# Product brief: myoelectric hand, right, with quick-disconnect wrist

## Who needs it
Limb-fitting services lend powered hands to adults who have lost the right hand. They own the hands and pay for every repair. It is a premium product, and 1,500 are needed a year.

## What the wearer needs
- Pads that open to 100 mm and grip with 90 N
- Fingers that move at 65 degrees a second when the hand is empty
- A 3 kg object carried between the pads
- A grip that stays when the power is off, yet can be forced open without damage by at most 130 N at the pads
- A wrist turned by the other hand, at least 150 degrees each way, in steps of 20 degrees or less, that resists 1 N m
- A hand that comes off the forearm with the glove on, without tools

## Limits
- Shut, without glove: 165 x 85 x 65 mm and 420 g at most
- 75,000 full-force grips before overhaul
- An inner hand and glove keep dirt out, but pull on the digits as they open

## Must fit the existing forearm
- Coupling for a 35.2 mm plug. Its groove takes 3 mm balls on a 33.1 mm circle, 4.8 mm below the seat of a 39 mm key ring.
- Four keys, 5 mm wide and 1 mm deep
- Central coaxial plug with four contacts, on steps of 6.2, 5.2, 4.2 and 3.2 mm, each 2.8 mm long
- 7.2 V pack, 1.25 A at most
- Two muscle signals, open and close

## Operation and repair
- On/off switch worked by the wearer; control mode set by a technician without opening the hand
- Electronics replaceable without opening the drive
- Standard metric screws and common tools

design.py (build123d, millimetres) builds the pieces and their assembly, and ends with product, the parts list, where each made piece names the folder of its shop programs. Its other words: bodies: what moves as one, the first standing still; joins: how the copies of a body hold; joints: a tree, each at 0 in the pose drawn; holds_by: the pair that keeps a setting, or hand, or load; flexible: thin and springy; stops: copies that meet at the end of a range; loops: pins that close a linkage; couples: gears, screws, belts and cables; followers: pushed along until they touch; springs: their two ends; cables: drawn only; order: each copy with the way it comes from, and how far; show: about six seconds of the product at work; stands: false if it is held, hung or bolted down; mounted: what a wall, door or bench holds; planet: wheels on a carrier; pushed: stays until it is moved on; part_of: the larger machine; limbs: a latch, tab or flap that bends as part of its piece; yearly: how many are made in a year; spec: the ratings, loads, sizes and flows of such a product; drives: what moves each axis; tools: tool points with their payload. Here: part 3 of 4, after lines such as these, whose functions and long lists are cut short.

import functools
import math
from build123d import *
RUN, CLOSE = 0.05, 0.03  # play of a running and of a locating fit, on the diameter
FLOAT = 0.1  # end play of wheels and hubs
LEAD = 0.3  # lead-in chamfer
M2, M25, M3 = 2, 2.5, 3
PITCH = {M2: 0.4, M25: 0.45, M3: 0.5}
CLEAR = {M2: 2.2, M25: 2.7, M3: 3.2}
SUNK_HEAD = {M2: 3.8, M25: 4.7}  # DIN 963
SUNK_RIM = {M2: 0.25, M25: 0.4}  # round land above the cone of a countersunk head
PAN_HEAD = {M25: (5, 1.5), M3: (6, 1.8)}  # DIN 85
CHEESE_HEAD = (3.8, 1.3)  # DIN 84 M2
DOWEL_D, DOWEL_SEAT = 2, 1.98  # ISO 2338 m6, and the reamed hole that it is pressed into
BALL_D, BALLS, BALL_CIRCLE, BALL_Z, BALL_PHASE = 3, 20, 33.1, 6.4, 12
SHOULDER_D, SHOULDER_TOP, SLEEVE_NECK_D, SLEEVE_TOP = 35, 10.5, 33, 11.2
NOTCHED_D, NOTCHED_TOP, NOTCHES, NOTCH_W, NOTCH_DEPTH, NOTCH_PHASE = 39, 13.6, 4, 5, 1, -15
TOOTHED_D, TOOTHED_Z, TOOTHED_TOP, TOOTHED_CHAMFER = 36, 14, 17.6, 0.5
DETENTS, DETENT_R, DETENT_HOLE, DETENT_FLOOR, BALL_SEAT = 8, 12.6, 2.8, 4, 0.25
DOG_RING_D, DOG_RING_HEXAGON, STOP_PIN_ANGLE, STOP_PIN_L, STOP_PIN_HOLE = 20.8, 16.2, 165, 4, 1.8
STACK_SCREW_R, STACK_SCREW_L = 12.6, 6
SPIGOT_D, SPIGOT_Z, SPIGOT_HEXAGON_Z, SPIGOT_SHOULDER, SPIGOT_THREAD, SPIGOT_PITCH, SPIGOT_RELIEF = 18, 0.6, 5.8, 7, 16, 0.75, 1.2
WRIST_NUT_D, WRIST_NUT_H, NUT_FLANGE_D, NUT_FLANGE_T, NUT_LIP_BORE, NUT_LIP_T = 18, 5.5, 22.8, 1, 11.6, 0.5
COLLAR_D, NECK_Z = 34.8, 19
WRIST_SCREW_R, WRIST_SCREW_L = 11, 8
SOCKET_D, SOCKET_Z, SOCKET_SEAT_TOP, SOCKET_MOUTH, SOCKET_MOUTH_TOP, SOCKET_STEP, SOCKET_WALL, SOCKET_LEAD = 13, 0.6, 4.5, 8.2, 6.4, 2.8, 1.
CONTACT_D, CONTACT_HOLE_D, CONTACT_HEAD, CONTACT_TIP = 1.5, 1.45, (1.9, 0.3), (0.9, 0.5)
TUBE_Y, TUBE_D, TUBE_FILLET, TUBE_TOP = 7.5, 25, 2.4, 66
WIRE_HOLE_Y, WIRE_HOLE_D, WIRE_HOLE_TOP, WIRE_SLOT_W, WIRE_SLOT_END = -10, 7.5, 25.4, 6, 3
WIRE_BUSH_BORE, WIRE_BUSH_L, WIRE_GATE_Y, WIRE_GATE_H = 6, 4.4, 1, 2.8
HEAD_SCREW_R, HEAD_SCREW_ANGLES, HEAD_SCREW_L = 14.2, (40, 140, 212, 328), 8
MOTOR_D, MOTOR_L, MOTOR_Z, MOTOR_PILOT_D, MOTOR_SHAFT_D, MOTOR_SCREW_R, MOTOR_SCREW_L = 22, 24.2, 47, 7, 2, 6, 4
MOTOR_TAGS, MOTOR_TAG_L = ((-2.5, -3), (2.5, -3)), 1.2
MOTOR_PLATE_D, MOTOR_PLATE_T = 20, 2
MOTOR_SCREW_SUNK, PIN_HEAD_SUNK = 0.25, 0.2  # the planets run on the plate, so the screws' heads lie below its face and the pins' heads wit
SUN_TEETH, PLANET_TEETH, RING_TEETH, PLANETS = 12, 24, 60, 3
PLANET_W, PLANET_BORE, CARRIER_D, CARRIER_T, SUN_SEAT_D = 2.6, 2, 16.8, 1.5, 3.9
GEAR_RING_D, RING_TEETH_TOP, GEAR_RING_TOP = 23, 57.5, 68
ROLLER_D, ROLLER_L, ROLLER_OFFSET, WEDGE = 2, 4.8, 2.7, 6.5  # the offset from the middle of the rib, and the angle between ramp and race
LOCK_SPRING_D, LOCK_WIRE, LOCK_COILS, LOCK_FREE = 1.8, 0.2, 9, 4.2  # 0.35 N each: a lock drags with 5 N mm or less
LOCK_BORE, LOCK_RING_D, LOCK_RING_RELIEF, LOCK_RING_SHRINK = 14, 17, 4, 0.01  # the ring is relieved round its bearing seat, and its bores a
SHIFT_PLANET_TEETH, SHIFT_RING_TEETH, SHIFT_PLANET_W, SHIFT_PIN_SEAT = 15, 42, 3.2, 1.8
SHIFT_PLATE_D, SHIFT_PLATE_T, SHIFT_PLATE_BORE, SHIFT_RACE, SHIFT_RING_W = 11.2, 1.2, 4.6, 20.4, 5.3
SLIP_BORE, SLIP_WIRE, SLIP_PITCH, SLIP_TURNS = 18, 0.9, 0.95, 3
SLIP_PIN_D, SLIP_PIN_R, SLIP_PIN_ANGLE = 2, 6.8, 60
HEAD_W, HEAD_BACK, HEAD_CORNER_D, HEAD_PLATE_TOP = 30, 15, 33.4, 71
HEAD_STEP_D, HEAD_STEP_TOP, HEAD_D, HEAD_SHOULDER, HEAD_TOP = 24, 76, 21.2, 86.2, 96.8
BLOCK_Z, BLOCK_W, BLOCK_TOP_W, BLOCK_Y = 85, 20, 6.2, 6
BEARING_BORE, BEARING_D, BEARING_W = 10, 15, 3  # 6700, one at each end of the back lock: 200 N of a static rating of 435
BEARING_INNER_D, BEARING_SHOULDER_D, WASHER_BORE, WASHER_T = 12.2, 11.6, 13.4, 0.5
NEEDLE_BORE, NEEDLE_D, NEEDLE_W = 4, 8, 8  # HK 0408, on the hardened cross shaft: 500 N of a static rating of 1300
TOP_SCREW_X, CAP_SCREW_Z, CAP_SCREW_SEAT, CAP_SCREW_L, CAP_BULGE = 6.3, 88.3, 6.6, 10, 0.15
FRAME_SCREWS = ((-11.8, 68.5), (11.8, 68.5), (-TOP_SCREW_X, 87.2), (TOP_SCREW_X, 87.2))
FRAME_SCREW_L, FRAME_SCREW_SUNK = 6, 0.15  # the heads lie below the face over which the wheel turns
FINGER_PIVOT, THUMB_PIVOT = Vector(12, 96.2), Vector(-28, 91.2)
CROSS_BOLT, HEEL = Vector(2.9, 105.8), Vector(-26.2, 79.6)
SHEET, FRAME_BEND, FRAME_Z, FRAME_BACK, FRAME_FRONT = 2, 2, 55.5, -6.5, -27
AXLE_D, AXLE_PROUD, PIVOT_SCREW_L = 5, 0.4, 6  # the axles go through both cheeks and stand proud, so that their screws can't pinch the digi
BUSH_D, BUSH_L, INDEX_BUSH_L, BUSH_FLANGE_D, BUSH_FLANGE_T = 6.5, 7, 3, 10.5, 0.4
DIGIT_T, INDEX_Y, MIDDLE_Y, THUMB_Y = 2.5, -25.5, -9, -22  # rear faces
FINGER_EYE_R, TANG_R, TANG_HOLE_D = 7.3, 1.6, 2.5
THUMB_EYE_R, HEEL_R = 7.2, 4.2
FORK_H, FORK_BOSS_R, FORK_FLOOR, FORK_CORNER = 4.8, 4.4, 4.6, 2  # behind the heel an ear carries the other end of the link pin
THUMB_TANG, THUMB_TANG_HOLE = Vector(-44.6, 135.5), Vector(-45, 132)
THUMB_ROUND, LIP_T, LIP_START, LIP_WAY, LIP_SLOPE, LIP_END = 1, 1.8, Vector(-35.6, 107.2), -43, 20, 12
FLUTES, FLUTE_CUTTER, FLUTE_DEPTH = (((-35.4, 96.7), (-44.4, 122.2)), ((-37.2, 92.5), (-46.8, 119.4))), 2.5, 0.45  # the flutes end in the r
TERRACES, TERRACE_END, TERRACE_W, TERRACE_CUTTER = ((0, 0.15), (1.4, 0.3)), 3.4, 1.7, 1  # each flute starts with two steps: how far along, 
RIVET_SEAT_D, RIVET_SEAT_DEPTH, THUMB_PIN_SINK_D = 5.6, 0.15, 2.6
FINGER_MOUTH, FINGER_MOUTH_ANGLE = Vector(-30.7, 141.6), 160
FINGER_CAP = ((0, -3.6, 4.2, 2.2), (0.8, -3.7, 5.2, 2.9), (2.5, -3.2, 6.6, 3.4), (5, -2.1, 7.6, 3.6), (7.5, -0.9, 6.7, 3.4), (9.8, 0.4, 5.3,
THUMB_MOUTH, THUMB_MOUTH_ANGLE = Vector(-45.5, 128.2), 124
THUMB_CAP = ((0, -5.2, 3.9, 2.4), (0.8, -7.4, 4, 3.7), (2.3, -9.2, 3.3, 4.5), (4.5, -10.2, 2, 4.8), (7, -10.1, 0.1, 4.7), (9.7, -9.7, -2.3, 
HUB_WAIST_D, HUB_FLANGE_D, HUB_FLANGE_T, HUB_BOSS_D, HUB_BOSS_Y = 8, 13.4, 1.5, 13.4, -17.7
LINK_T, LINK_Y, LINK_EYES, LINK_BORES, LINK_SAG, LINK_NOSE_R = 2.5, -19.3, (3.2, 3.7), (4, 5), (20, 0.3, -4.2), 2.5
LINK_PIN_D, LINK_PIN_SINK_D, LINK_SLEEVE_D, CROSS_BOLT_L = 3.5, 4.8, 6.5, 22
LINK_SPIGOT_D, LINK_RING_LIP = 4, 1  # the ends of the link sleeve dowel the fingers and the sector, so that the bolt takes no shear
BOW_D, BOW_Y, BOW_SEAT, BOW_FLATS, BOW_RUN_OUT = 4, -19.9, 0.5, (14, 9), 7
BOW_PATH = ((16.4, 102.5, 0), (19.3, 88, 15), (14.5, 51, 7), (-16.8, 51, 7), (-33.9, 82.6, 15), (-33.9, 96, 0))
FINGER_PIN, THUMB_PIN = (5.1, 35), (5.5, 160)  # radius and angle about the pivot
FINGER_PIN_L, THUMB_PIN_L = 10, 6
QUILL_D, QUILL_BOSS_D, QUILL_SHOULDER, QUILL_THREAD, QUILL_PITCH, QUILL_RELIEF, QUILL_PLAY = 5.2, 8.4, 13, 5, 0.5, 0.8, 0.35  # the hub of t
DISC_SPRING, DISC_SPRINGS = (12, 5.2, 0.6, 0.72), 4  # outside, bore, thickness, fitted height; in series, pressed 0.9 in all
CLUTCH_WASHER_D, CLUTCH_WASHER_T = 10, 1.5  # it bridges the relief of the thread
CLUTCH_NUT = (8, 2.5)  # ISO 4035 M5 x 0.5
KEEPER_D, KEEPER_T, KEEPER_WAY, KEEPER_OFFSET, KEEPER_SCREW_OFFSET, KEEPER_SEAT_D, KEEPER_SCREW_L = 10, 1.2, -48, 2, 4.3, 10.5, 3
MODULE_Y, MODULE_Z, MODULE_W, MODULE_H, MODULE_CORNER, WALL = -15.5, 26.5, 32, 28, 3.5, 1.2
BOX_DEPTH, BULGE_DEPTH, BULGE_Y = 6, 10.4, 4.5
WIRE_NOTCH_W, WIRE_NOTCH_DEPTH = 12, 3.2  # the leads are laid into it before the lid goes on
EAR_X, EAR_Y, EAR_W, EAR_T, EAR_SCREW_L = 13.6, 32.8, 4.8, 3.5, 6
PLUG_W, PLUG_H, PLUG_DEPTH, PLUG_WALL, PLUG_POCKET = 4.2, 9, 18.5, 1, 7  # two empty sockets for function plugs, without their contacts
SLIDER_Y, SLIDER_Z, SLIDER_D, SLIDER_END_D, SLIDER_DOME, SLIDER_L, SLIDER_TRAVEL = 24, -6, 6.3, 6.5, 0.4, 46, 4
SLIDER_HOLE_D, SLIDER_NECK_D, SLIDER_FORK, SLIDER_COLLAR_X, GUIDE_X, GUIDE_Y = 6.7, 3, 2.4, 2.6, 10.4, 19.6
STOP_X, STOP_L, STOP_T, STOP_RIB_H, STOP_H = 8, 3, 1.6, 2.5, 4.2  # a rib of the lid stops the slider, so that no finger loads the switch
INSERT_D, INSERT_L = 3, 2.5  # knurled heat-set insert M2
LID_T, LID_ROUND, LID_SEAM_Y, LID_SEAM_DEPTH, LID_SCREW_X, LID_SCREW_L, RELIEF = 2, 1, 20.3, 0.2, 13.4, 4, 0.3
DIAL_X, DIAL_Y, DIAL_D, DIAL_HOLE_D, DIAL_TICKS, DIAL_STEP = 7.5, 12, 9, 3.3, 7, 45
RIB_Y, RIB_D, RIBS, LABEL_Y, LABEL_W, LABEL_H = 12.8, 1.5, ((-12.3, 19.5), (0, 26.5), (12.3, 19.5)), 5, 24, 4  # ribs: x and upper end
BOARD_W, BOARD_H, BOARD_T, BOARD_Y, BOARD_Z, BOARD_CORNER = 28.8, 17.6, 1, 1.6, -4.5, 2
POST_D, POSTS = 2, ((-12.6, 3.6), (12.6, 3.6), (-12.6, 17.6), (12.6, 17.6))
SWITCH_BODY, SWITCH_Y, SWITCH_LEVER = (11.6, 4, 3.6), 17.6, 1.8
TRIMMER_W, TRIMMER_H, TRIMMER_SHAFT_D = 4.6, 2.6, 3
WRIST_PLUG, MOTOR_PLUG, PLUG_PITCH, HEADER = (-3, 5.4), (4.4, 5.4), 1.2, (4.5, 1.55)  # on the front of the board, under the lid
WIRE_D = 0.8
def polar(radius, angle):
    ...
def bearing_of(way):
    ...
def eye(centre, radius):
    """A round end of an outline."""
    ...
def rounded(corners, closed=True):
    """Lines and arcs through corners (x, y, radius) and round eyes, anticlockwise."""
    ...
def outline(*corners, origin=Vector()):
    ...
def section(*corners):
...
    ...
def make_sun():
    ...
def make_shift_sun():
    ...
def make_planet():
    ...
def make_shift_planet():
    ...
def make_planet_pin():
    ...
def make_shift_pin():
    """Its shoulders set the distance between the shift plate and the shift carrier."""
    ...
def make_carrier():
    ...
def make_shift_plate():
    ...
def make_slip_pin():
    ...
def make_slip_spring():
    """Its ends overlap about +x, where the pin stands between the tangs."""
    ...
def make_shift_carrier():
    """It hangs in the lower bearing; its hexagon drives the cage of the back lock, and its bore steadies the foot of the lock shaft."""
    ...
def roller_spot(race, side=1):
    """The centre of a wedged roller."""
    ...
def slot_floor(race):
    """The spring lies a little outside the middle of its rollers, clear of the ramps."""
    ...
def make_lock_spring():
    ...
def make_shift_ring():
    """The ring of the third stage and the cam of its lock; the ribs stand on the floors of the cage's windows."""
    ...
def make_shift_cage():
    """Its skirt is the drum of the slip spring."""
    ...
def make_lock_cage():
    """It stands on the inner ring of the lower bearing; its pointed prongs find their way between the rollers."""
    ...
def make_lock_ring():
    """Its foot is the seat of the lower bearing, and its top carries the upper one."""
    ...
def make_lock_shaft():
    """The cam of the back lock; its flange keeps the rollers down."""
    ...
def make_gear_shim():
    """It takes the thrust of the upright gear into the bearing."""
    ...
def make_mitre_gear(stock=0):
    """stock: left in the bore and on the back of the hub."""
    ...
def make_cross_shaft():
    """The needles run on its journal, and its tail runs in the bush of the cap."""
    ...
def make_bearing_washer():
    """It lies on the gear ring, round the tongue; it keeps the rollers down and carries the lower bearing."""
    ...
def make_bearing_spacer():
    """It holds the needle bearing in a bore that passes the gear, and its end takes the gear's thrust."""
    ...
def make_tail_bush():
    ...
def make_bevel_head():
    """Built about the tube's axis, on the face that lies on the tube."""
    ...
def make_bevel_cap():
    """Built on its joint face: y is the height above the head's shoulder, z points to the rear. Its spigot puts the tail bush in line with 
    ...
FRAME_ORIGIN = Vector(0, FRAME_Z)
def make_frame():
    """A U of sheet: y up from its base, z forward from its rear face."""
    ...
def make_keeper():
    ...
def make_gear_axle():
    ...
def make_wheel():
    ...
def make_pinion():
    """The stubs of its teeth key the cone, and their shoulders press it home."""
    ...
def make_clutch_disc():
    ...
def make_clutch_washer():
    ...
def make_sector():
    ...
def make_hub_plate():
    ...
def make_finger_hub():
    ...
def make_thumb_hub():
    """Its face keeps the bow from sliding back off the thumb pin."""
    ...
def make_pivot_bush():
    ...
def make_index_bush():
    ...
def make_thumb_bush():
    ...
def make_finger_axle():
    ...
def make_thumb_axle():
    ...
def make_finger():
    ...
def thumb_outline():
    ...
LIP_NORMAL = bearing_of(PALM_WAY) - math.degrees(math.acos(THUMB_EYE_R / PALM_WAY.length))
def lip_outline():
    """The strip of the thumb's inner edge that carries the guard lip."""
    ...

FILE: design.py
def fork_outline():
    """The boss behind the thumb's eye, which runs into the lip on one side and into the ear on the other."""
    along, out = polar(1, LIP_NORMAL + 90), polar(1, LIP_NORMAL)
    corner = out * (THUMB_EYE_R - LIP_T) + along * FORK_BOSS_R
    spots = [polar(THUMB_EYE_R - LIP_T / 2, LIP_END), out * (THUMB_EYE_R - LIP_T / 2), corner + out * LIP_T / 2 + along * 2 * FORK_CORNER, corner + along * 2 * FORK_CORNER]
    return outline(eye(HEEL - THUMB_PIVOT, LINK_EYES[0]), *((p.X, p.Y) for p in spots), (corner.X, corner.Y, FORK_CORNER), eye(Vector(), FORK_BOSS_R))


def along_flute(flute, distance):
    """The place so far from the root of a flute."""
    root, end = (Vector(*spot) - THUMB_PIVOT for spot in flute)
    return root + (end - root).normalized() * distance


def flute_ends(flute):
    """Of its round part, beyond the steps."""
    return along_flute(flute, TERRACE_END), Vector(*flute[1]) - THUMB_PIVOT


def terrace_outline(flute, start):
    with BuildSketch() as step:
        with Locations(along_flute(flute, (start + TERRACE_END) / 2)):
            RectangleRounded(TERRACE_END - start, TERRACE_W, TERRACE_CUTTER / 2, rotation=bearing_of(Vector(*flute[1]) - Vector(*flute[0])))
    return step.face()


@functools.cache
def make_thumb():
    slope = Plane(LIP_START - THUMB_PIVOT, z_dir=polar(math.sin(math.radians(LIP_SLOPE)), LIP_WAY) + Vector(0, 0, math.cos(math.radians(LIP_SLOPE))))
    rise = FLUTE_CUTTER / 2 - FLUTE_DEPTH
    with BuildPart() as lip:
        extrude(lip_outline(), 2 * THUMB_EYE_R, dir=(0, 0, -1))
        extrude(fork_outline(), FORK_H, dir=(0, 0, -1))
        split(bisect_by=slope)
        with Locations(Rot(0, 0, LINK_ANGLE) * Pos(0, -FORK_FLOOR)):
            Box(LINK_L, LINK_L, FORK_SLOT, align=(Align.CENTER, Align.MAX, Align.MAX), mode=Mode.SUBTRACT)
    with BuildPart() as part:
        extrude(thumb_outline(), DIGIT_T, dir=(0, 0, 1))
        fillet(part.edges().group_by(Axis.Z)[-1], THUMB_ROUND)
        add(lip.part)
        for flute in FLUTES:
            for face, out in ((0, -1), (DIGIT_T, 1)):
                add(furrow(*(end + Vector(0, 0, face + out * rise) for end in flute_ends(flute)), FLUTE_CUTTER), mode=Mode.SUBTRACT)
                for start, depth in TERRACES:
                    extrude(Pos(0, 0, face) * terrace_outline(flute, start), depth, dir=(0, 0, -out), mode=Mode.SUBTRACT)
        for spot, d in ((Vector(), BUSH_D), (THUMB_TANG_HOLE - THUMB_PIVOT, TANG_HOLE_D)):
            with Locations(spot):
                Hole(d / 2)
        with Locations(round_wrist(*THUMB_PIN, DIGIT_T)):
            CounterSinkHole(DOWEL_SEAT / 2, THUMB_PIN_SINK_D / 2, counter_sink_angle=90)
        with Locations(HEEL - THUMB_PIVOT + Vector(0, 0, DIGIT_T)):
            CounterSinkHole(LINK_PIN_D / 2, LINK_PIN_SINK_D / 2, counter_sink_angle=90)
            Hole(RIVET_SEAT_D / 2, RIVET_SEAT_DEPTH)
        with Locations(HEEL - THUMB_PIVOT + Vector(0, 0, -FORK_H)):
            Hole(LINK_BORES[0] / 2, FORK_H - FORK_SLOT / 2)
    return part.part


FINGER_CAP_AT = Pos(FINGER_MOUTH - FINGER_PIVOT + Vector(0, 0, DIGIT_T / 2)) * Rot(0, 0, FINGER_MOUTH_ANGLE)
THUMB_CAP_AT = Pos(THUMB_MOUTH - THUMB_PIVOT + Vector(0, 0, DIGIT_T / 2)) * Rot(0, 0, THUMB_MOUTH_ANGLE)


def tip_cap(rows, digit):
    with BuildPart() as part:
        add(pillow(rows))
        add(digit, mode=Mode.SUBTRACT)
    return part.part


def make_finger_cap():
    return tip_cap(FINGER_CAP, FINGER_CAP_AT.inverse() * make_finger())


def make_thumb_cap():
    return tip_cap(THUMB_CAP, THUMB_CAP_AT.inverse() * make_thumb())


def make_link():
    along, upper, lower = LINK_SAG
    with BuildPart() as part:
        extrude(outline(eye(Vector(), LINK_EYES[0]), (along - 4, lower, 20), eye(LINK_NOSE, LINK_NOSE_R), eye(Vector(LINK_L, 0), LINK_EYES[1]), (along, upper, 40)), LINK_T, dir=(0, 0, 1))
        for x, d in zip((0, LINK_L), LINK_BORES):
            with Locations((x, 0)):
                Hole(d / 2)
        with Locations(HUB_ON_LINK - HUB_WAY * FLOAT):
            Hole(HUB_WAIST_D / 2 + FLOAT)
    return part.part


def make_link_pin():
    """It lies in the ear and in the thumb, and is riveted against its shoulder."""
    journal = LINK_BORES[0] - RUN
    with BuildPart() as part:
        revolve(section((0, -FORK_H), (journal, -FORK_H), (journal, 0), (LINK_PIN_D, 0), (LINK_PIN_D, DIGIT_T - (LINK_PIN_SINK_D - LINK_PIN_D) / 2), (LINK_PIN_SINK_D, DIGIT_T), (0, DIGIT_T)), Axis.Z)
    return part.part


def make_link_sleeve():
    """Its ends are flush with the fingers, so that the head and the nut of the bolt seat on steel."""
    spigot, journal, neck, fore = LINK_SPIGOT_D - CLOSE, LINK_BORES[1] - RUN, HUB_L - LINK_RING_LIP, HUB_L + DIGIT_T
    with BuildPart() as part:
        revolve(section((M3, -HUB_STACK), (spigot, -HUB_STACK, FLOAT), (spigot, 0), (LINK_SLEEVE_D, 0), (LINK_SLEEVE_D, LINK_SLEEVE_SHOULDER), (journal, LINK_SLEEVE_SHOULDER), (journal, neck, FLOAT),
                        (spigot, neck), (spigot, fore, FLOAT), (M3, fore)), Axis.Z)
    return part.part


def make_link_ring():
    """Its lip is clamped between the sleeve and the index finger."""
    length = LINK_RING_Y - INDEX_Y
    with BuildPart() as part:
        revolve(section((LINK_BORES[1], 0), (LINK_SLEEVE_D, 0), (LINK_SLEEVE_D, length), (LINK_SPIGOT_D, length), (LINK_SPIGOT_D, length - LINK_RING_LIP), (LINK_BORES[1], length - LINK_RING_LIP)), Axis.Z)
    return part.part


def bow_flats():
    """For each end of the bow: the corners of what is milled off its inner side, and the middle of its pin."""
    for (tip, knee), pin, length, side in zip((BOW_PATH[:2], BOW_PATH[:-3:-1]), BOW_PINS, BOW_FLATS, (-1, 1)):
        tip, pin = Vector(*tip[:2]) - BOW_ORIGIN, pin - BOW_ORIGIN
        down = (Vector(*knee[:2]) - BOW_ORIGIN - tip).normalized()
        inward = down.rotate(Axis.Z, 90 * side)
        start = tip + inward * ((pin - tip).dot(inward) - BOW_SEAT)
        yield [start - down * BOW_D, start + down * length, start + down * (length + BOW_RUN_OUT) + inward * 1.5 * BOW_D, start + (inward * 1.5 - down) * BOW_D], pin


def bow_path():
    return rounded([(x - BOW_ORIGIN.X, z - BOW_ORIGIN.Y, r) for x, z, r in BOW_PATH], closed=False)


def make_bow():
    path = bow_path()
    with BuildPart() as part:
        with BuildSketch(Plane(path @ 0, z_dir=path % 0)):
            Circle(BOW_D / 2)
        sweep(path=path)
        for corners, pin in bow_flats():
            extrude(Face(Wire.make_polygon(corners)), BOW_D, both=True, mode=Mode.SUBTRACT)
            with Locations(pin):
                Hole(DOWEL_D / 2)
    return part.part


# ---------------------------------------------------------------- control module
def module_section(z, inset=0.0, bottom=0.0, corner=MODULE_CORNER, top_lean=1):
    """The outline of the module at this depth, narrowed by its draft."""
    lean = LEAN * abs(z)
    x, low, high = MODULE_W / 2 - inset - lean, bottom + inset + lean, MODULE_H - inset - lean * top_lean
    return Pos(0, 0, z) * outline((-x, low, corner - inset - lean), (x, low, corner - inset - lean), (x, high), (-x, high))


def drafted(x0, x1, y0, y1, z0, z1, corner):
    """A rounded block that narrows from z0 to z1."""
    box = lambda z, e: Pos(0, 0, z) * outline(*((x, y, corner - e) for x, y in ((x0 + e, y0 + e), (x1 - e, y0 + e), (x1 - e, y1 - e), (x0 + e, y1 - e))))
    return Solid.make_loft([box(z0, 0).outer_wire(), box(z1, LEAN * abs(z1 - z0)).outer_wire()], ruled=True)


def module_room():
    floor, edge = WALL - BULGE_DEPTH, MODULE_W / 2
    with BuildPart() as part:
        loft([module_section(z, WALL) for z in (0, BOARD_Z)], ruled=True)
        loft([module_section(z, WALL, BULGE_Y, 2) for z in (0, floor)], ruled=True)
        for side in (-1, 1):
            x0, x1 = sorted((side * (GUIDE_X - LEAN * BULGE_DEPTH), side * (edge + 1)))
            add(drafted(x0, x1, GUIDE_Y - LEAN * BULGE_DEPTH, MODULE_H + 1, floor, 0, 0.8), mode=Mode.SUBTRACT)
            add(drafted(x0, x1, POSTS[-1][1] - POST_D / 2, MODULE_H + 1, floor, BOARD_Z, 0.8), mode=Mode.SUBTRACT)
    return part.part


def slider_bore(side):
    return Solid.make_cone(SLIDER_HOLE_D / 2, SLIDER_HOLE_D / 2 + LEAN / 2 * MODULE_W, MODULE_W, Plane((0, SLIDER_Y, SLIDER_Z), z_dir=(side, 0, 0)))


def wire_notch():
    """In the bottom wall, open to the lid."""
    return drafted(-WIRE_NOTCH_W / 2, WIRE_NOTCH_W / 2, -WALL, 2 * WALL, 0, -WIRE_NOTCH_DEPTH, 0.5)


def plug_pockets():
    x1, y1, floor = MODULE_W / 2 - 0.25, MODULE_H - 0.1, PLUG_POCKET - PLUG_DEPTH
    inset = PLUG_WALL + LEAN * PLUG_POCKET / 2
    return [drafted(*sorted((side * (x1 - PLUG_W + inset), side * (x1 - inset))), y1 - PLUG_H + inset, y1 - inset, -PLUG_DEPTH, floor, 0.5) for side in (-1, 1)]


@functools.cache
def make_module_housing():
    edge = MODULE_W / 2 - 0.25
    with BuildPart() as part:
        loft([module_section(z, top_lean=-1) for z in (0, -BOX_DEPTH)], ruled=True)
        loft([module_section(z, 0, BULGE_Y, 2, -1) for z in (-BOX_DEPTH, -EAR_DEPTH)], ruled=True)
        add(drafted(-edge, edge, BULGE_Y + 0.25, MODULE_H + LEAN * EAR_DEPTH, -EAR_DEPTH, -BULGE_DEPTH, 1.7))
        for side in (-1, 1):
            add(drafted(*sorted((side * (edge - PLUG_W), side * edge)), MODULE_H - 0.1 - PLUG_H, MODULE_H - 0.1, -EAR_DEPTH, -PLUG_DEPTH, 1.4))
            add(drafted(side * EAR_X - EAR_W / 2, side * EAR_X + EAR_W / 2, MODULE_H - 3, EAR_Y + 3.4, -EAR_DEPTH, -EAR_DEPTH - EAR_T, 2))
        add([module_room(), wire_notch(), *plug_pockets()], mode=Mode.SUBTRACT)
        add([slider_bore(side) for side in (1, -1)], mode=Mode.SUBTRACT)
        with Locations([(x, EAR_Y) for x in (-EAR_X, EAR_X)]):
            Hole(CLEAR[M25] / 2)
        with Locations([(x, SLIDER_Y) for x in (-LID_SCREW_X, LID_SCREW_X)]):
            Hole(INSERT_D / 2, -SLIDER_Z)
    return part.part


def make_module_lid():
    with BuildPart() as part:
        loft([module_section(z) for z in (0, LID_T)], ruled=True)
        fillet(part.edges().group_by(Axis.Z)[-1].sort_by(Axis.Y)[:-1], LID_ROUND)
        with BuildSketch(Plane.XY.offset(LID_T)):
            with Locations((-DIAL_X, DIAL_Y), (DIAL_X, DIAL_Y)):
                Circle(DIAL_D / 2)
        extrude(amount=RELIEF)
        for x, end in RIBS:
            add(furrow(*((x, y, LID_T + RELIEF - RIB_D / 2) for y in (RIB_Y + RIB_D / 2, end - RIB_D / 2)), RIB_D))
        with Locations((-DIAL_X, DIAL_Y, LID_T + RELIEF)), PolarLocations(DIAL_D / 2 - 1.4, DIAL_TICKS, -DIAL_STEP, DIAL_TICKS * DIAL_STEP):
            Box(1.4, 0.4, 2 * RELIEF, mode=Mode.SUBTRACT)
        with BuildSketch(Plane.XY.offset(LID_T)):
            with Locations((0, LABEL_Y)):
                RectangleRounded(LABEL_W, LABEL_H, 0.8)
        extrude(amount=-RELIEF, mode=Mode.SUBTRACT)
        # the seam runs over the face and round both sides
        with BuildSketch(Plane.XZ.offset(-LID_SEAM_Y)):
            Rectangle(2 * MODULE_W, 4 * LID_T)
            RectangleRounded(MODULE_W - 2 * LID_SEAM_DEPTH, 2 * (LID_T - LID_SEAM_DEPTH), LID_ROUND - LID_SEAM_DEPTH, mode=Mode.SUBTRACT)
        extrude(amount=RELIEF / 2, both=True, mode=Mode.SUBTRACT)
        # posts that hold the board down, and a rim that locates the lid in the housing
        with Locations([(x, y, BOARD_Z + BOARD_T) for x, y in POSTS]):
            Cone(POST_D / 2 - 0.1, POST_D / 2, -BOARD_Z - BOARD_T, align=(Align.CENTER, Align.CENTER, Align.MIN))
        for y in (WALL + FLOAT, MODULE_H - 2 * WALL - FLOAT):
            add(drafted(1 - GUIDE_X, GUIDE_X - 1, y, y + WALL, 0, -1.5, 0.5))
        # the stop of the slider: a rib with a lug at each end, whose outer faces are STOP_X from the middle at mid depth
        reach = STOP_X + LEAN * (STOP_RIB_H + STOP_H) / 2
        add(drafted(-reach + FLOAT, reach - FLOAT, SLIDER_Y - STOP_T / 2 + FLOAT, SLIDER_Y + STOP_T / 2 - FLOAT, 0, -STOP_RIB_H, 0.2))
        for side in (-1, 1):
            add(drafted(*sorted((side * (reach - STOP_L), side * reach)), SLIDER_Y - STOP_T / 2, SLIDER_Y + STOP_T / 2, 0, -STOP_H, 0.2))
        with Locations((-DIAL_X, DIAL_Y)):
            Hole(DIAL_HOLE_D / 2)
        with Locations([(x, SLIDER_Y, LID_T) for x in (-LID_SCREW_X, LID_SCREW_X)]):
            add(sunk(M2, LID_T), mode=Mode.SUBTRACT)
    return part.part


def slider_section():
    """Its ends are domed."""
    end, fork, stop = SLIDER_L / 2, SLIDER_FORK / 2, STOP_X + SLIDER_TRAVEL / 2
    half = [(SLIDER_NECK_D, fork), (SLIDER_D, fork), (SLIDER_D, SLIDER_COLLAR_X), (SLIDER_NECK_D, SLIDER_COLLAR_X), (SLIDER_NECK_D, stop), (SLIDER_D, stop),
            (SLIDER_D, end - 2), (SLIDER_END_D, end - 1), (SLIDER_END_D, end - SLIDER_DOME)]
    with BuildSketch(Plane.XZ) as side_view:
        with BuildLine():
            Polyline(*((d / 2, z) for d, z in half[::-1]), *((d / 2, -z) for d, z in half))
            for side in (-1, 1):
                TangentArc((0, side * end), (SLIDER_END_D / 2, side * (end - SLIDER_DOME)), tangent=(1, 0))
            Line((0, -end), (0, end))
        make_face()
    return side_view.sketch.face()


def make_switch_slider():
    with BuildPart() as part:
        revolve(slider_section(), Axis.Z)
    return part.part


def make_control_board():
    with BuildPart() as part:
        with BuildSketch():
            RectangleRounded(BOARD_W, BOARD_H, BOARD_CORNER)
        extrude(amount=BOARD_T)
    return part.part


# ---------------------------------------------------------------- bought parts, without their knurls, barbs, waves and insides
def slotted(size, length, head):
    """A slotted screw; head: its corners from the shank outward and up."""
    with BuildPart() as part:
        revolve(section((0, -length), (size, -length, 0.6 * PITCH[size]), *head, (0, head[-1][1])), Axis.Z)
        with Locations((0, 0, head[-1][1])):
            Box(4 * size, 0.25 * size, 0.5 * size, mode=Mode.SUBTRACT)
    return part.part


def pan_screw(size, length):
    d, h = PAN_HEAD[size]
    with BuildPart() as part:
        add(slotted(size, length, [(size, 0), (d, 0), (d, h)]))
        with BuildPart(mode=Mode.INTERSECT):
            revolve(Rot(90, 0, 0) * outline((0, -length), (d / 2, -length), (d / 2, h, 0.45 * h), (0, h)), Axis.Z)
    return part.part


def sunk_screw(size, length):
    d = SUNK_HEAD[size]
    return slotted(size, length, [(size, (size - sunk_mouth(size)) / 2), (d, -SUNK_RIM[size]), (d, 0)])


def cheese_screw(length):
    d, h = CHEESE_HEAD
    return slotted(M2, length, [(M2, 0), (d, 0), (d, h, 0.1)])


def hexagon(flats, height, bore=0, length=0):
    """A nut, or with a length the head and shank of an M3 bolt."""
    with BuildPart() as part:
        with BuildSketch():
            RegularPolygon(flats / 2, 6, major_radius=False)
        extrude(amount=height)
        revolve(ring(1.2 * flats, 0, 0, height, 0.1 * flats), Axis.Z, mode=Mode.INTERSECT)
        if bore:
            Hole(bore / 2)
        if length:
            revolve(section((0, 0), (0, -length), (M3, -length, 0.35), (M3, 0)), Axis.Z)
    return part.part


def round_part(half_section):
    with BuildPart() as part:
        revolve(half_section, Axis.Z)
    return part.part


def dowel(length):
    return round_part(ring(DOWEL_D, 0, 0, length))


def ball(d):
    with BuildPart() as part:
        Sphere(d / 2)
    return part.part


def disc_spring():
    d, bore, t, h = DISC_SPRING
    return round_part(section((bore, h - t), (d, 0), (d, t), (bore, h)))


def spring_contact():
    (head_d, head_t), (nose_d, nose_l) = CONTACT_HEAD, CONTACT_TIP
    return round_part(section((0, -SOCKET_WALL - nose_l), (nose_d, -SOCKET_WALL - nose_l, 0.3), (nose_d, -SOCKET_WALL), (CONTACT_D, -SOCKET_WALL), (CONTACT_D, 0), (head_d, 0), (head_d, head_t), (0, head_t)))

def motor_case():
    with BuildPart() as part:
        revolve(section((0, -MOTOR_L), (MOTOR_D, -MOTOR_L, 0.5), (MOTOR_D, 0, LEAD), (MOTOR_PILOT_D - RUN, 0), (MOTOR_PILOT_D - RUN, 1),
                        (MOTOR_SHAFT_D + RUN, 1), (MOTOR_SHAFT_D + RUN, 4 - MOTOR_L), (0, 4 - MOTOR_L)), Axis.Z)
        with PolarLocations(MOTOR_SCREW_R, 3, start_angle=60):
            Hole(M2 / 2, 3.5)
        with Locations([(x, y, -MOTOR_L) for x, y in MOTOR_TAGS]):
            Box(1.2, 0.4, MOTOR_TAG_L, align=(Align.CENTER, Align.CENTER, Align.MAX))
    return part.part


def motor_rotor():
    return round_part(ring(MOTOR_SHAFT_D, 0, 4.1 - MOTOR_L, STAGE_Z[0] + PLANET_W - MOTOR_Z))


def connector_width(ways):
    return PLUG_PITCH * (ways - 1) + 3


def header(ways):
    with BuildPart() as part:
        Box(connector_width(ways), *HEADER, align=(Align.CENTER, Align.CENTER, Align.MAX))
        add(plug(ways), mode=Mode.SUBTRACT)
    return part.part


def plug(ways):
    with BuildPart() as part:
        with BuildSketch(Plane.XY.offset(-0.35)):
            with Locations((0, -0.3)):
                Rectangle(connector_width(ways) - 1.2, HEADER[0] - 0.6)
            with Locations((0.9 - connector_width(ways) / 2, HEADER[0] / 2 - 0.6)):
                Rectangle(0.6, 0.8)  # key
        extrude(amount=0.35 - HEADER[1])
    return part.part


def switch_body():
    with BuildPart() as part:
        Box(*SWITCH_BODY, align=(Align.CENTER, Align.CENTER, Align.MAX))
        with Locations((0, 1, -SWITCH_BODY[2] / 2)):
            Box(SWITCH_LEVER + SLIDER_TRAVEL, SWITCH_BODY[1], SWITCH_LEVER + FLOAT, mode=Mode.SUBTRACT)
    return part.part


def switch_lever():
    with BuildPart() as part:
        with Locations((0, 1.1 - SWITCH_BODY[1] / 2, -SWITCH_BODY[2] / 2)):
            Box(SWITCH_LEVER, SLIDER_Y - SLIDER_NECK_D / 2 - SWITCH_Y + SWITCH_BODY[1] / 2 - 1.3, SWITCH_LEVER, align=(Align.CENTER, Align.MIN, Align.CENTER))
    return part.part


def trimmer_body():
    with BuildPart() as part:
        Box(TRIMMER_W, TRIMMER_W, TRIMMER_H, align=(Align.CENTER, Align.CENTER, Align.MIN))
        with Locations((0, 0, TRIMMER_H)):
            Hole(TRIMMER_SHAFT_D / 2, TRIMMER_H - 1)
    return part.part


def trimmer_rotor():
    top = LID_T + RELIEF - BOARD_Z - BOARD_T - 0.2
    with BuildPart() as part:
        revolve(ring(TRIMMER_SHAFT_D, 0, 1, top), Axis.Z)
        with Locations((0, 0, top)):
            Box(2.2, 0.5, 1.6, mode=Mode.SUBTRACT)
    return part.part


# ---------------------------------------------------------------- assembly
def planet_angle(sun, carrier, teeth=PLANET_TEETH):
    return meshed(SUN_TEETH, sun, carrier, teeth)


def sun_angle(carrier, ring_angle=0, teeth=PLANET_TEETH, ring_teeth=RING_TEETH):
    """The angle of a sun whose planets, on a carrier at this angle, mesh with the ring."""
    planet = carrier + (ring_angle - carrier) * ring_teeth / teeth
    return meshed(teeth, planet, carrier + 180, SUN_TEETH)


SHIFT_SUN_ANGLE = sun_angle(LOCK_ANGLE, LOCK_ANGLE, SHIFT_PLANET_TEETH, SHIFT_RING_TEETH)
SUN_ANGLE = sun_angle(SHIFT_SUN_ANGLE)
ROTOR_ANGLE = sun_angle(SUN_ANGLE)
STAGES = ((ROTOR_ANGLE, SUN_ANGLE), (SUN_ANGLE, SHIFT_SUN_ANGLE))  # the angles of each sun and its carrier
INDEX, MIDDLE, THUMB = front(FINGER_PIVOT, INDEX_Y), front(FINGER_PIVOT, MIDDLE_Y), front(THUMB_PIVOT, THUMB_Y)
SWITCH = MODULE * Pos(0, SWITCH_Y, BOARD_Z)
TRIMMER = MODULE * Pos(-DIAL_X, DIAL_Y, BOARD_Z + BOARD_T)
BEARINGS = [in_tube(z) for z in (LOCK_BEARING_Z, GEAR_RING_TOP)]
RIB_PLACES = [(race, in_tube(z, a)) for race, z in ((SHIFT_RACE, SHIFT_ROLLER_Z), (LOCK_BORE, LOCK_ROLLER_Z)) for a in thirds(LOCK_ANGLE)]
WRIST_HEADER, MOTOR_HEADER = (MODULE * Pos(*spot, BOARD_Z + BOARD_T) * Rot(0, 180, 0) for spot in (WRIST_PLUG, MOTOR_PLUG))

if __name__ == "__main__":
    steel_ball, detent_spring, cage_spring, contact = ball(BALL_D), make_detent_spring(), make_cage_spring(), spring_contact()
    planet, shift_planet, carrier, planet_pin, shift_pin = make_planet(), make_shift_planet(), make_carrier(), make_planet_pin(), make_shift_pin()
    mitre, finger, finger_cap, lock_spring, roller = make_mitre_gear(), make_finger(), make_finger_cap(), make_lock_spring(), round_part(ring(ROLLER_D, 0, 0, ROLLER_L))
    inner_ring, outer_ring = round_part(ring(BEARING_INNER_D, BEARING_BORE, 0, BEARING_W, 0.1)), round_part(ring(BEARING_D, BEARING_INNER_D + FLOAT, 0, BEARING_W, 0.1))
    stack_screw, wrist_screw, motor_screw, lid_screw = (sunk_screw(M2, length) for length in (STACK_SCREW_L, WRIST_SCREW_L, MOTOR_SCREW_L, LID_SCREW_L))
    head_screw, cap_screw, frame_screw = cheese_screw(HEAD_SCREW_L), cheese_screw(CAP_SCREW_L), sunk_screw(M25, FRAME_SCREW_L)
    pivot_screw, ear_screw, insert, clutch_spring = pan_screw(M3, PIVOT_SCREW_L), pan_screw(M25, EAR_SCREW_L), round_part(ring(INSERT_D, M2, -INSERT_L, 0, 0)), disc_spring()
    assembly = Compound(children=[
        Location() * make_coupling_sleeve(),  # Coupling sleeve-1
        Location() * make_locking_ring(),  # Locking ring-1
        round_wrist(DETENT_R, STOP_PIN_ANGLE, STOP_PIN_Z) * dowel(STOP_PIN_L),  # Stop pin-1
        Location() * make_ball_cage(),  # Ball cage-1
        *[round_wrist(BALL_CIRCLE / 2, BALL_PHASE + 360 * k / BALLS, BALL_Z) * steel_ball for k in range(BALLS)],  # Lock ball
        Pos(0, 0, WRIST_BUSH_Z) * make_wrist_bush(),  # Wrist bush-1
        Pos(0, 0, SLEEVE_TOP) * make_notched_ring(),  # Notched ring-1
        *[round_wrist(STACK_SCREW_R, a, NOTCHED_TOP) * stack_screw for a in STACK_SCREW_ANGLES],  # Stack screw
        *[round_wrist(DETENT_R, a, DETENT_FLOOR) * detent_spring for a in DETENT_ANGLES],  # Detent spring
        *[round_wrist(DETENT_R, a, DETENT_Z) * steel_ball for a in DETENT_ANGLES],  # Detent ball
        *[round_wrist(DETENT_R, a, CAGE_SPRING_Z) * cage_spring for a in CAGE_ANGLES],  # Cage spring
        *[round_wrist(DETENT_R, a, CAGE_BALL_Z) * steel_ball for a in CAGE_ANGLES],  # Cage ball
        Pos(0, 0, TOOTHED_Z) * make_toothed_ring(),  # Toothed ring-1
        Location() * make_wrist_spigot(),  # Wrist spigot-1
        Location() * make_dog_ring(),  # Dog ring-1
        Location() * make_wrist_nut(),  # Wrist nut-1
        Location() * make_coaxial_socket(),  # Coaxial socket-1
        *[place * contact for place in CONTACT_PLACES],  # Spring contact
        Location() * make_chassis(),  # Chassis-1
        *[place * wrist_screw for place in WRIST_SCREWS],  # Wrist screw
        Pos(0, WIRE_HOLE_Y, NECK_Z) * make_wire_bush(),  # Wire bush-1
        in_tube(MOTOR_Z) * motor_case(),  # Motor-1
        in_tube(MOTOR_Z) * motor_rotor(),  # Motor rotor-1
        in_tube(MOTOR_Z) * make_motor_plate(),  # Motor plate-1
        *[in_tube(MOTOR_Z + MOTOR_PLATE_T - MOTOR_SCREW_SUNK, 0, MOTOR_SCREW_R, a) * motor_screw for a in thirds(60)],  # Motor screw
        in_tube(MOTOR_Z) * make_gear_ring(),  # Gear ring-1
        in_tube(STAGE_Z[0], ROTOR_ANGLE) * make_motor_pinion(),  # Motor pinion-1
        *[in_tube(z, planet_angle(sun, a), PLANET_R, a) * planet for z, (sun, turn) in zip(STAGE_Z, STAGES) for a in thirds(turn)],  # Planet
        *[in_tube(z, 0, PLANET_R, a) * planet_pin for z, (sun, turn) in zip(STAGE_Z, STAGES) for a in thirds(turn)],  # Planet pin
        *[in_tube(z, turn) * carrier for z, (sun, turn) in zip(CARRIER_Z, STAGES)],  # Carrier
        in_tube(CARRIER_Z[0], SUN_ANGLE) * make_sun(),  # Sun-1
        in_tube(CARRIER_Z[1], SHIFT_SUN_ANGLE) * make_shift_sun(),  # Shift sun-1
        in_tube(SHIFT_PLATE_Z, LOCK_ANGLE) * make_shift_plate(),  # Shift plate-1
        *[in_tube(SHIFT_PLATE_Z + SHIFT_PLATE_T, 0, SHIFT_PLANET_R, a) * shift_pin for a in thirds(LOCK_ANGLE)],  # Shift pin
        *[in_tube(SHIFT_RING_Z, planet_angle(SHIFT_SUN_ANGLE, a, SHIFT_PLANET_TEETH), SHIFT_PLANET_R, a) * shift_planet for a in thirds(LOCK_ANGLE)],  # Shift planet
        in_tube(SLIP_PIN_Z, 0, SLIP_PIN_R, SHIFT_SUN_ANGLE + SLIP_PIN_ANGLE) * make_slip_pin(),  # Slip pin-1
        in_tube(SHIFT_CAGE_Z + FLOAT + SLIP_WIRE / 2, SHIFT_SUN_ANGLE + SLIP_PIN_ANGLE) * make_slip_spring(),  # Slip spring-1
        in_tube(SHIFT_CAGE_Z, LOCK_ANGLE) * make_shift_cage(),  # Shift cage-1
        in_tube(SHIFT_RING_Z, LOCK_ANGLE) * make_shift_ring(),  # Shift ring-1
        *[rib * Pos(roller_spot(race, side)) * roller for race, rib in RIB_PLACES for side in (1, -1)],  # Lock roller
        *[rib * Pos(slot_floor(race) + LOCK_SPRING_D / 2, LOCK_FITTED / 2, ROLLER_L / 2) * Rot(90, 0, 0) * lock_spring for race, rib in RIB_PLACES],  # Lock spring
        in_tube(SHIFT_CARRIER_Z, LOCK_ANGLE) * make_shift_carrier(),  # Shift carrier-1
        in_tube(LOCK_CAGE_Z, LOCK_ANGLE) * make_lock_cage(),  # Lock cage-1
        in_tube(GEAR_RING_TOP) * make_lock_ring(),  # Lock ring-1
        in_tube(LOCK_PILOT_Z, LOCK_ANGLE) * make_lock_shaft(),  # Lock shaft-1
        in_tube(LOCK_BEARING_Z + BEARING_W) * make_gear_shim(),  # Gear shim-1
        in_tube(WASHER_Z) * make_bearing_washer(),  # Bearing washer-1
        *[place * inner_ring for place in BEARINGS],  # Bearing inner ring
        *[place * outer_ring for place in BEARINGS],  # Bearing outer ring
        front(CROSS_AXIS, FRAME_BACK) * REVERSED * make_bearing_spacer(),  # Bearing spacer-1
        front(CROSS_AXIS, NEEDLE_Y + NEEDLE_W) * round_part(ring(NEEDLE_D, NEEDLE_BORE + CLOSE, 0, NEEDLE_W)),  # Needle bearing-1
        front(CROSS_AXIS, TAIL_Y) * REVERSED * make_tail_bush(),  # Tail bush-1
        in_tube(MITRE_Z, LOCK_ANGLE) * mitre,  # Mitre gear-1
        front(CROSS_AXIS, MITRE_Y, CROSS_ANGLE) * REVERSED * mitre,  # Mitre gear-2
        front(CROSS_AXIS, CROSS_Y, CROSS_ANGLE) * make_cross_shaft(),  # Cross shaft-1
        in_tube(TUBE_TOP) * make_bevel_head(),  # Bevel head-1
        *[in_tube(HEAD_PLATE_TOP, a, HEAD_SCREW_R, a) * head_screw for a in HEAD_SCREW_ANGLES],  # Head screw
        Pos(0, BLOCK_Y, HEAD_SHOULDER) * Rot(90, 180, 0) * make_bevel_cap(),  # Bevel cap-1
        *[front((x, CAP_SCREW_Z), BLOCK_Y + CAP_SCREW_SEAT, turn) * REVERSED * cap_screw for x, turn in ((-TOP_SCREW_X, 25), (TOP_SCREW_X, -25))],  # Cap screw
        front(FRAME_ORIGIN, FRAME_BACK) * make_frame(),  # Frame-1
        *[front(spot, REAR_IN + FRAME_SCREW_SUNK) * frame_screw for spot in FRAME_SCREWS],  # Frame screw
        front(GEAR_AXIS, QUILL_Y, PINION_ANGLE) * make_wheel(),  # Wheel-1
        front(GEAR_AXIS, PINION_Y, PINION_ANGLE) * make_pinion(),  # Pinion-1
        front(GEAR_AXIS, PINION_Y, PINION_ANGLE) * make_clutch_disc(),  # Clutch disc-1
        *[(front(GEAR_AXIS, DISC_SPRING_Y[k]) if k % 2 else front(GEAR_AXIS, DISC_SPRING_Y[k + 1]) * REVERSED) * clutch_spring for k in range(DISC_SPRINGS)],  # Disc spring
        front(GEAR_AXIS, DISC_SPRING_Y[-1]) * make_clutch_washer(),  # Clutch washer-1
        front(GEAR_AXIS, DISC_SPRING_Y[-1] - CLUTCH_WASHER_T) * hexagon(*CLUTCH_NUT, QUILL_THREAD),  # Clutch nut-1
        front(GEAR_AXIS, FRAME_BACK) * make_gear_axle(),  # Gear axle-1
        front(KEEPER_AT, FRAME_FRONT, KEEPER_WAY) * make_keeper(),  # Keeper-1
        front(KEEPER_SCREW_AT, FRAME_FRONT - KEEPER_T, KEEPER_WAY) * pan_screw(M25, KEEPER_SCREW_L),  # Keeper screw-1
        *[place * finger for place in (INDEX, MIDDLE)],  # Finger
        *[place * FINGER_CAP_AT * finger_cap for place in (INDEX, MIDDLE)],  # Finger cap
        front(FINGER_PIVOT, SECTOR_Y) * make_sector(),  # Sector-1
        front(FINGER_PIVOT, HUB_PLATE_Y) * make_hub_plate(),  # Hub plate-1
        front(FINGER_PIVOT, HUB_Y) * make_finger_hub(),  # Finger hub-1
        front(BOW_PINS[0], INDEX_Y + FINGER_PIN_L) * dowel(FINGER_PIN_L),  # Finger pin-1
        front(FINGER_PIVOT, INDEX_Y - DIGIT_T) * make_index_bush(),  # Index bush-1
        MIDDLE * REVERSED * make_pivot_bush(),  # Pivot bush-1
        front(FINGER_PIVOT, FRAME_BACK) * make_finger_axle(),  # Finger axle-1
        front(CROSS_BOLT, HUB_Y) * make_link_sleeve(),  # Link sleeve-1
        front(CROSS_BOLT, LINK_RING_Y) * make_link_ring(),  # Link ring-1
        front(CROSS_BOLT, INDEX_Y - DIGIT_T, 8) * hexagon(5.5, 2, length=CROSS_BOLT_L),  # Cross bolt-1
        front(CROSS_BOLT, MIDDLE_Y, -20) * REVERSED * hexagon(5.5, 2.4, M3),  # Cross nut-1
        front(HEEL, LINK_Y, LINK_ANGLE) * make_link(),  # Link-1
        THUMB * make_thumb(),  # Thumb-1
        THUMB * THUMB_CAP_AT * make_thumb_cap(),  # Thumb cap-1
        front(THUMB_PIVOT, MIDDLE_Y) * make_thumb_hub(),  # Thumb hub-1
        front(THUMB_PIVOT, THUMB_Y - DIGIT_T) * make_thumb_bush(),  # Thumb bush-1
        front(BOW_PINS[1], THUMB_Y - DIGIT_T + THUMB_PIN_L) * dowel(THUMB_PIN_L),  # Thumb pin-1
        front(HEEL, THUMB_Y) * make_link_pin(),  # Link pin-1
        front(THUMB_PIVOT, FRAME_BACK) * make_thumb_axle(),  # Thumb axle-1
        *[front(pivot, FRAME_BACK - length, turn) * pivot_screw for pivot, length, turn in ((FINGER_PIVOT, FINGER_AXLE_L, 95), (THUMB_PIVOT, THUMB_AXLE_L, -25))],  # Pivot screw
        *[front(pivot, FRAME_BACK, turn) * REVERSED * pivot_screw for pivot, turn in ((FINGER_PIVOT, 0), (THUMB_PIVOT, -52))],  # Pivot screw
        front(BOW_ORIGIN, BOW_Y) * make_bow(),  # Bow-1
        MODULE * make_module_housing(),  # Module housing-1
        *[MODULE * Pos(x, SLIDER_Y) * insert for x in (-LID_SCREW_X, LID_SCREW_X)],  # Lid insert
        MODULE * make_module_lid(),  # Module lid-1
        *[MODULE * Pos(x, SLIDER_Y, LID_T) * Rot(0, 0, 75) * lid_screw for x in (-LID_SCREW_X, LID_SCREW_X)],  # Lid screw
        *[MODULE * Pos(x, EAR_Y, -EAR_DEPTH - EAR_T) * REVERSED * ear_screw for x in (-EAR_X, EAR_X)],  # Ear screw
        MODULE * Pos(-SLIDER_TRAVEL / 2, SLIDER_Y, SLIDER_Z) * Rot(0, 90, 0) * make_switch_slider(),  # Switch slider-1
        MODULE * Pos(0, BOARD_Y + BOARD_H / 2, BOARD_Z) * make_control_board(),  # Control board-1
        WRIST_HEADER * header(4),  # Supply header-1
        WRIST_HEADER * plug(4),  # Supply plug-1
        MOTOR_HEADER * header(2),  # Motor header-1
        MOTOR_HEADER * plug(2),  # Motor plug-1
        SWITCH * switch_body(),  # Slide switch-1
        SWITCH * Pos(-SLIDER_TRAVEL / 2, 0, 0) * switch_lever(),  # Switch lever-1
        TRIMMER * trimmer_body(),  # Mode trimmer-1
        TRIMMER * Rot(0, 0, 75) * trimmer_rotor(),  # Trimmer rotor-1
    ])


# ---------------------------------------------------------------- product
def copies(name, *numbers):
    return [f"{name}-{k}" for k in numbers or (1,)]


def each(name, count):
    return copies(name, *range(1, count + 1))


def one(*names):
    return [f"{name}-1" for name in names]


def made(material, finish, *names, **more):
    return {name: {"folder": name.lower().replace(" ", "_"), "material": material, "finish": finish, **more} for name in names}


def thread(male, d, pitch, z0, z1, spot=Vector()):
    return {"male": male, "d": d, "pitch": pitch, "from": [spot.X, spot.Y, z0], "to": [spot.X, spot.Y, z1]}


def screw(kind, size, length, finish=None):
    start = (size - sunk_mouth(size)) / 2 if kind.startswith("DIN 963") else 0
    return {"bought": f"{kind} M{size}x{length}", "material": "stainless steel 304", "finish": finish or BRIGHT, "threads": [thread(True, size, PITCH[size], start, -length)]}


def point(spot, y):
    return [spot.X, y, spot.Y]


def hinge(name, on, moves, at, axis, **more):
    return {"name": name, "type": "hinge", "on": on, "moves": moves, "at": list(at), "axis": axis, **more}

def put(names, way=None, travel=None, **more):
    return {"put": names, **({"from": way, "travel": travel} if way else {}), **more}


def springs_into_ribs(first):
    """The three springs of a roller lock go into their slots from outside."""
    return [put([f"Lock spring-{k}"], list(polar(1, a)), 4) for k, a in enumerate(thirds(LOCK_ANGLE), first)]


def lead(colour, start, lane, socket, pin):
    """A wire from its start, in its lane through the wire slot and the bush, and through the notch of the module to a pin of its plug."""
    end, x = (socket * Pos(-pin * PLUG_PITCH, -HEADER[0] / 2, -0.95)).position, lane * (WIRE_D + RUN)
    stops = [*start, ([x, WIRE_HOLE_Y + WIRE_HOLE_D / 2 - 0.5, NECK_Z + 1.6], FRONT), ([x, WIRE_HOLE_Y - 0.5, NECK_Z + WIRE_BUSH_L], UP), ([end.X, end.Y, MODULE_Z + WALL], UP), (list(end), UP)]
    return {"d": WIRE_D, "finish": f"{colour} plastic", "through": [["hand", *stop] for stop in stops]}


def tail_of(contact):
    """A wire leaves the head of its contact upward, beside the socket."""
    foot = (contact * Pos(0, 0, CONTACT_HEAD[1] + WIRE_D / 2)).position
    return [(list(foot), UP), ([foot.X, foot.Y, SOCKET_STEPS[-1]], UP)]


UP, DOWN, FRONT, REAR, LEFT, RIGHT = [0, 0, 1], [0, 0, -1], [0, -1, 0], [0, 1, 0], [-1, 0, 0], [1, 0, 0]
GOLD, PALE_GOLD, BRIGHT, BLACK, BLACK_PLASTIC, GREY = "#d9961e anodised aluminium", "#d8bb62 anodised aluminium", "stainless steel", "blackened steel", "#24272e plastic", "#c2c8c8 plastic"
ALLOY, BRONZE, STAINLESS, GEAR_STEEL = "aluminium 6061-T6", "phosphor bronze", "stainless steel 303", "alloy steel 42CrMo4"
MOTOR = "brushed ironless DC motor 22 x 24.2, 6 V 4.5 W, 8200 rpm, 7 mNm/A, 2 ohm, 6 mNm continuous"
BEARING = "ball bearing 6700, open, clearance C3, 10 x 15 x 3"
CASE_STEEL, SLATE = "case-hardening steel 16MnCr5", "#3b3a38 anodised aluminium"
SLIDE_SWITCH, MODE_TRIMMER = "slide switch, side lever, 4 mm travel, 2 A", "trimmer potentiometer 100k, 6 mm, with slotted spindle"
PLANET_AXES = [in_tube(z, 0, PLANET_R, a).position for z, (sun, turn) in zip(STAGE_Z, STAGES) for a in thirds(turn)]
DETENT_AXES = [round_wrist(DETENT_R, a, DETENT_Z).position for a in DETENT_ANGLES]
TUBE_AXIS = [0, TUBE_Y, MOTOR_Z]
CAGE_AXES = [round_wrist(DETENT_R, a, CAGE_BALL_Z).position for a in CAGE_ANGLES]
GRIP_FORCE, GRIP_TORQUE, SLIP_TORQUE = 90, 11.7, 15  # N at the pads, which close by 130 a radian when they meet; N m at the finger pivot
PAD, PAD_WAY = Vector(-40.5, 140), 42

product = {
    "name": "Myoelectric system hand, right, with quick-disconnect wrist",
    "yearly": 1500,
    "pieces": {
        **made(ALLOY, GOLD, "Notched ring", "Chassis", "Frame", "Finger", "Thumb"),
        **made(ALLOY, GOLD, "Wrist spigot", threads=[thread(True, SPIGOT_THREAD, SPIGOT_PITCH, SPIGOT_Z, SPIGOT_HEXAGON_Z - SPIGOT_RELIEF)]),
        **made(ALLOY, PALE_GOLD, "Bevel head"),
        **made(ALLOY, SLATE, "Bevel cap"),
        **made(ALLOY, "aluminium", "Thumb hub", "Motor plate"),
        **made(BRONZE, "bronze", "Wrist bush", "Pivot bush", "Index bush", "Thumb bush", "Tail bush", "Bearing spacer", "Planet", "Shift planet", "Shift cage"),
        **made(BRONZE, "#2b2a28 blackened bronze", "Clutch disc"),
        **made(BRONZE, "nickel", "Gear axle"),
        **made(CASE_STEEL, BLACK, "Wheel", threads=[thread(True, QUILL_THREAD, QUILL_PITCH, QUILL_SHOULDER + QUILL_RELIEF, QUILL_L)]),
        **made(STAINLESS, BRIGHT, "Keeper"),
        **made(GEAR_STEEL, "zinc steel", "Finger hub"),
        **made("stainless steel 420", BRIGHT, "Toothed ring", "Link"),
        **made("cold-heading steel C10C", "nickel", "Link pin", set=True),
        **made(STAINLESS, BRIGHT, "Wrist nut", threads=[thread(False, SPIGOT_THREAD, SPIGOT_PITCH, NUT_LIP_T + SPIGOT_RELIEF, WRIST_NUT_H)]),
        **made("stainless steel 304", BRIGHT, "Hub plate", "Shift plate", "Bearing washer", "Gear shim"),
        **made(GEAR_STEEL, "steel", "Motor pinion", "Sun", "Shift sun", "Carrier", "Planet pin", "Shift pin", "Slip pin", "Shift carrier", "Lock cage"),
        **made(GEAR_STEEL, BLACK, "Dog ring", "Link sleeve", "Link ring", "Finger axle", "Thumb axle", "Clutch washer"),
        **made(GEAR_STEEL, "brass", "Locking ring"),
        **made(CASE_STEEL, "steel", "Gear ring", "Shift ring", "Lock shaft", "Mitre gear"),
        **made(CASE_STEEL, BLACK, "Coupling sleeve", "Cross shaft", "Pinion", "Sector"),
        **made("spring steel", BLACK, "Bow"),
        **made("bearing steel 100Cr6", "steel", "Lock ring"),
        **made("spring steel", "steel", "Detent spring", "Cage spring", "Lock spring"),
        **made("spring steel", "steel", "Slip spring", flexible=True),
        **made("acetal (POM)", GREY, "Ball cage"),
        **made("acetal (POM)", BLACK_PLASTIC, "Coaxial socket", "Wire bush", "Switch slider"),
        **made("ABS", BLACK_PLASTIC, "Module housing", "Module lid"),
        **made("TPU", GREY, "Finger cap", "Thumb cap"),
        **made("FR4", "green", "Control board"),
        **{name: {"bought": f"BALL {BALL_D}"} for name in ("Lock ball", "Detent ball", "Cage ball")},
        **{name: {"bought": f"ISO2338 {DOWEL_D}x{length}"} for name, length in (("Stop pin", STOP_PIN_L), ("Finger pin", FINGER_PIN_L), ("Thumb pin", THUMB_PIN_L))},
        **{name: screw("DIN 963 slotted countersunk screw", M2, length) for name, length in (("Stack screw", STACK_SCREW_L), ("Wrist screw", WRIST_SCREW_L), ("Motor screw", MOTOR_SCREW_L), ("Lid screw", LID_SCREW_L))},
        "Frame screw": screw("DIN 963 slotted countersunk screw", M25, FRAME_SCREW_L),
        "Head screw": screw("DIN 84 slotted cheese-head screw", M2, HEAD_SCREW_L),
        "Cap screw": screw("DIN 84 slotted cheese-head screw", M2, CAP_SCREW_L),
        "Pivot screw": screw("DIN 85 slotted pan-head screw", M3, PIVOT_SCREW_L),
        "Ear screw": screw("DIN 85 slotted pan-head screw with dry locking patch", M25, EAR_SCREW_L),
        "Keeper screw": screw("DIN 85 slotted pan-head screw", M25, KEEPER_SCREW_L),
        "Lid insert": {"bought": f"INSERT M2x{INSERT_L}"},
        "Cross bolt": {"bought": f"ISO4017 M3x{CROSS_BOLT_L}", "finish": "zinc steel"},
        "Cross nut": {"bought": "ISO4032 M3", "finish": "zinc steel"},
        "Clutch nut": {"bought": f"ISO4035 M{QUILL_THREAD}x{QUILL_PITCH}", "finish": BLACK},
        "Disc spring": {"bought": "disc spring 12 x 5.2 x 0.6, free height 0.95", "material": "spring steel", "finish": BLACK, "flexible": True},
        "Lock roller": {"bought": f"needle roller DIN 5402-3, {ROLLER_D} x {ROLLER_L}, flat ends", "material": "bearing steel 100Cr6", "finish": "steel"},
        "Spring contact": {"bought": "spring-loaded contact pin 1.5 x 2.4, ball-nosed for wiping, barbed for pressing into plastics, gold-plated, 2 A", "material": "brass C360", "finish": "gold"},
        **{name: {"bought": BEARING, "material": "bearing steel 100Cr6", "finish": "steel", "grams": grams} for name, grams in (("Bearing inner ring", 0.6), ("Bearing outer ring", 0.8))},
        "Needle bearing": {"bought": "drawn cup needle roller bearing HK0408, 4 x 8 x 8", "material": "bearing steel 100Cr6", "finish": "steel", "grams": 1.6},
        "Motor": {"bought": MOTOR, "material": "steel", "finish": "nickel", "grams": 45.5, "threads": [thread(False, M2, PITCH[M2], 0, -3.5, polar(MOTOR_SCREW_R, a)) for a in thirds(60)]},
        "Motor rotor": {"bought": MOTOR, "material": "steel", "finish": "steel", "grams": 0.5},
        **{f"{use} {half}": {"bought": f"keyed wire-to-board connector, 1.2 mm pitch, {ways}-way, 2 A", "material": "PA6", "finish": "white plastic"} for use, ways in (("Supply", 4), ("Motor", 2)) for half in ("header", "plug")},
        "Slide switch": {"bought": SLIDE_SWITCH, "material": "PA6", "finish": "nickel", "grams": 0.5},
        "Switch lever": {"bought": SLIDE_SWITCH, "material": "PA6", "finish": BLACK_PLASTIC, "grams": 0.1},
        "Mode trimmer": {"bought": MODE_TRIMMER, "material": "PA6", "finish": "blue plastic", "grams": 0.3},
        "Trimmer rotor": {"bought": MODE_TRIMMER, "material": "PA6", "finish": BLACK_PLASTIC, "grams": 0.1},
    },
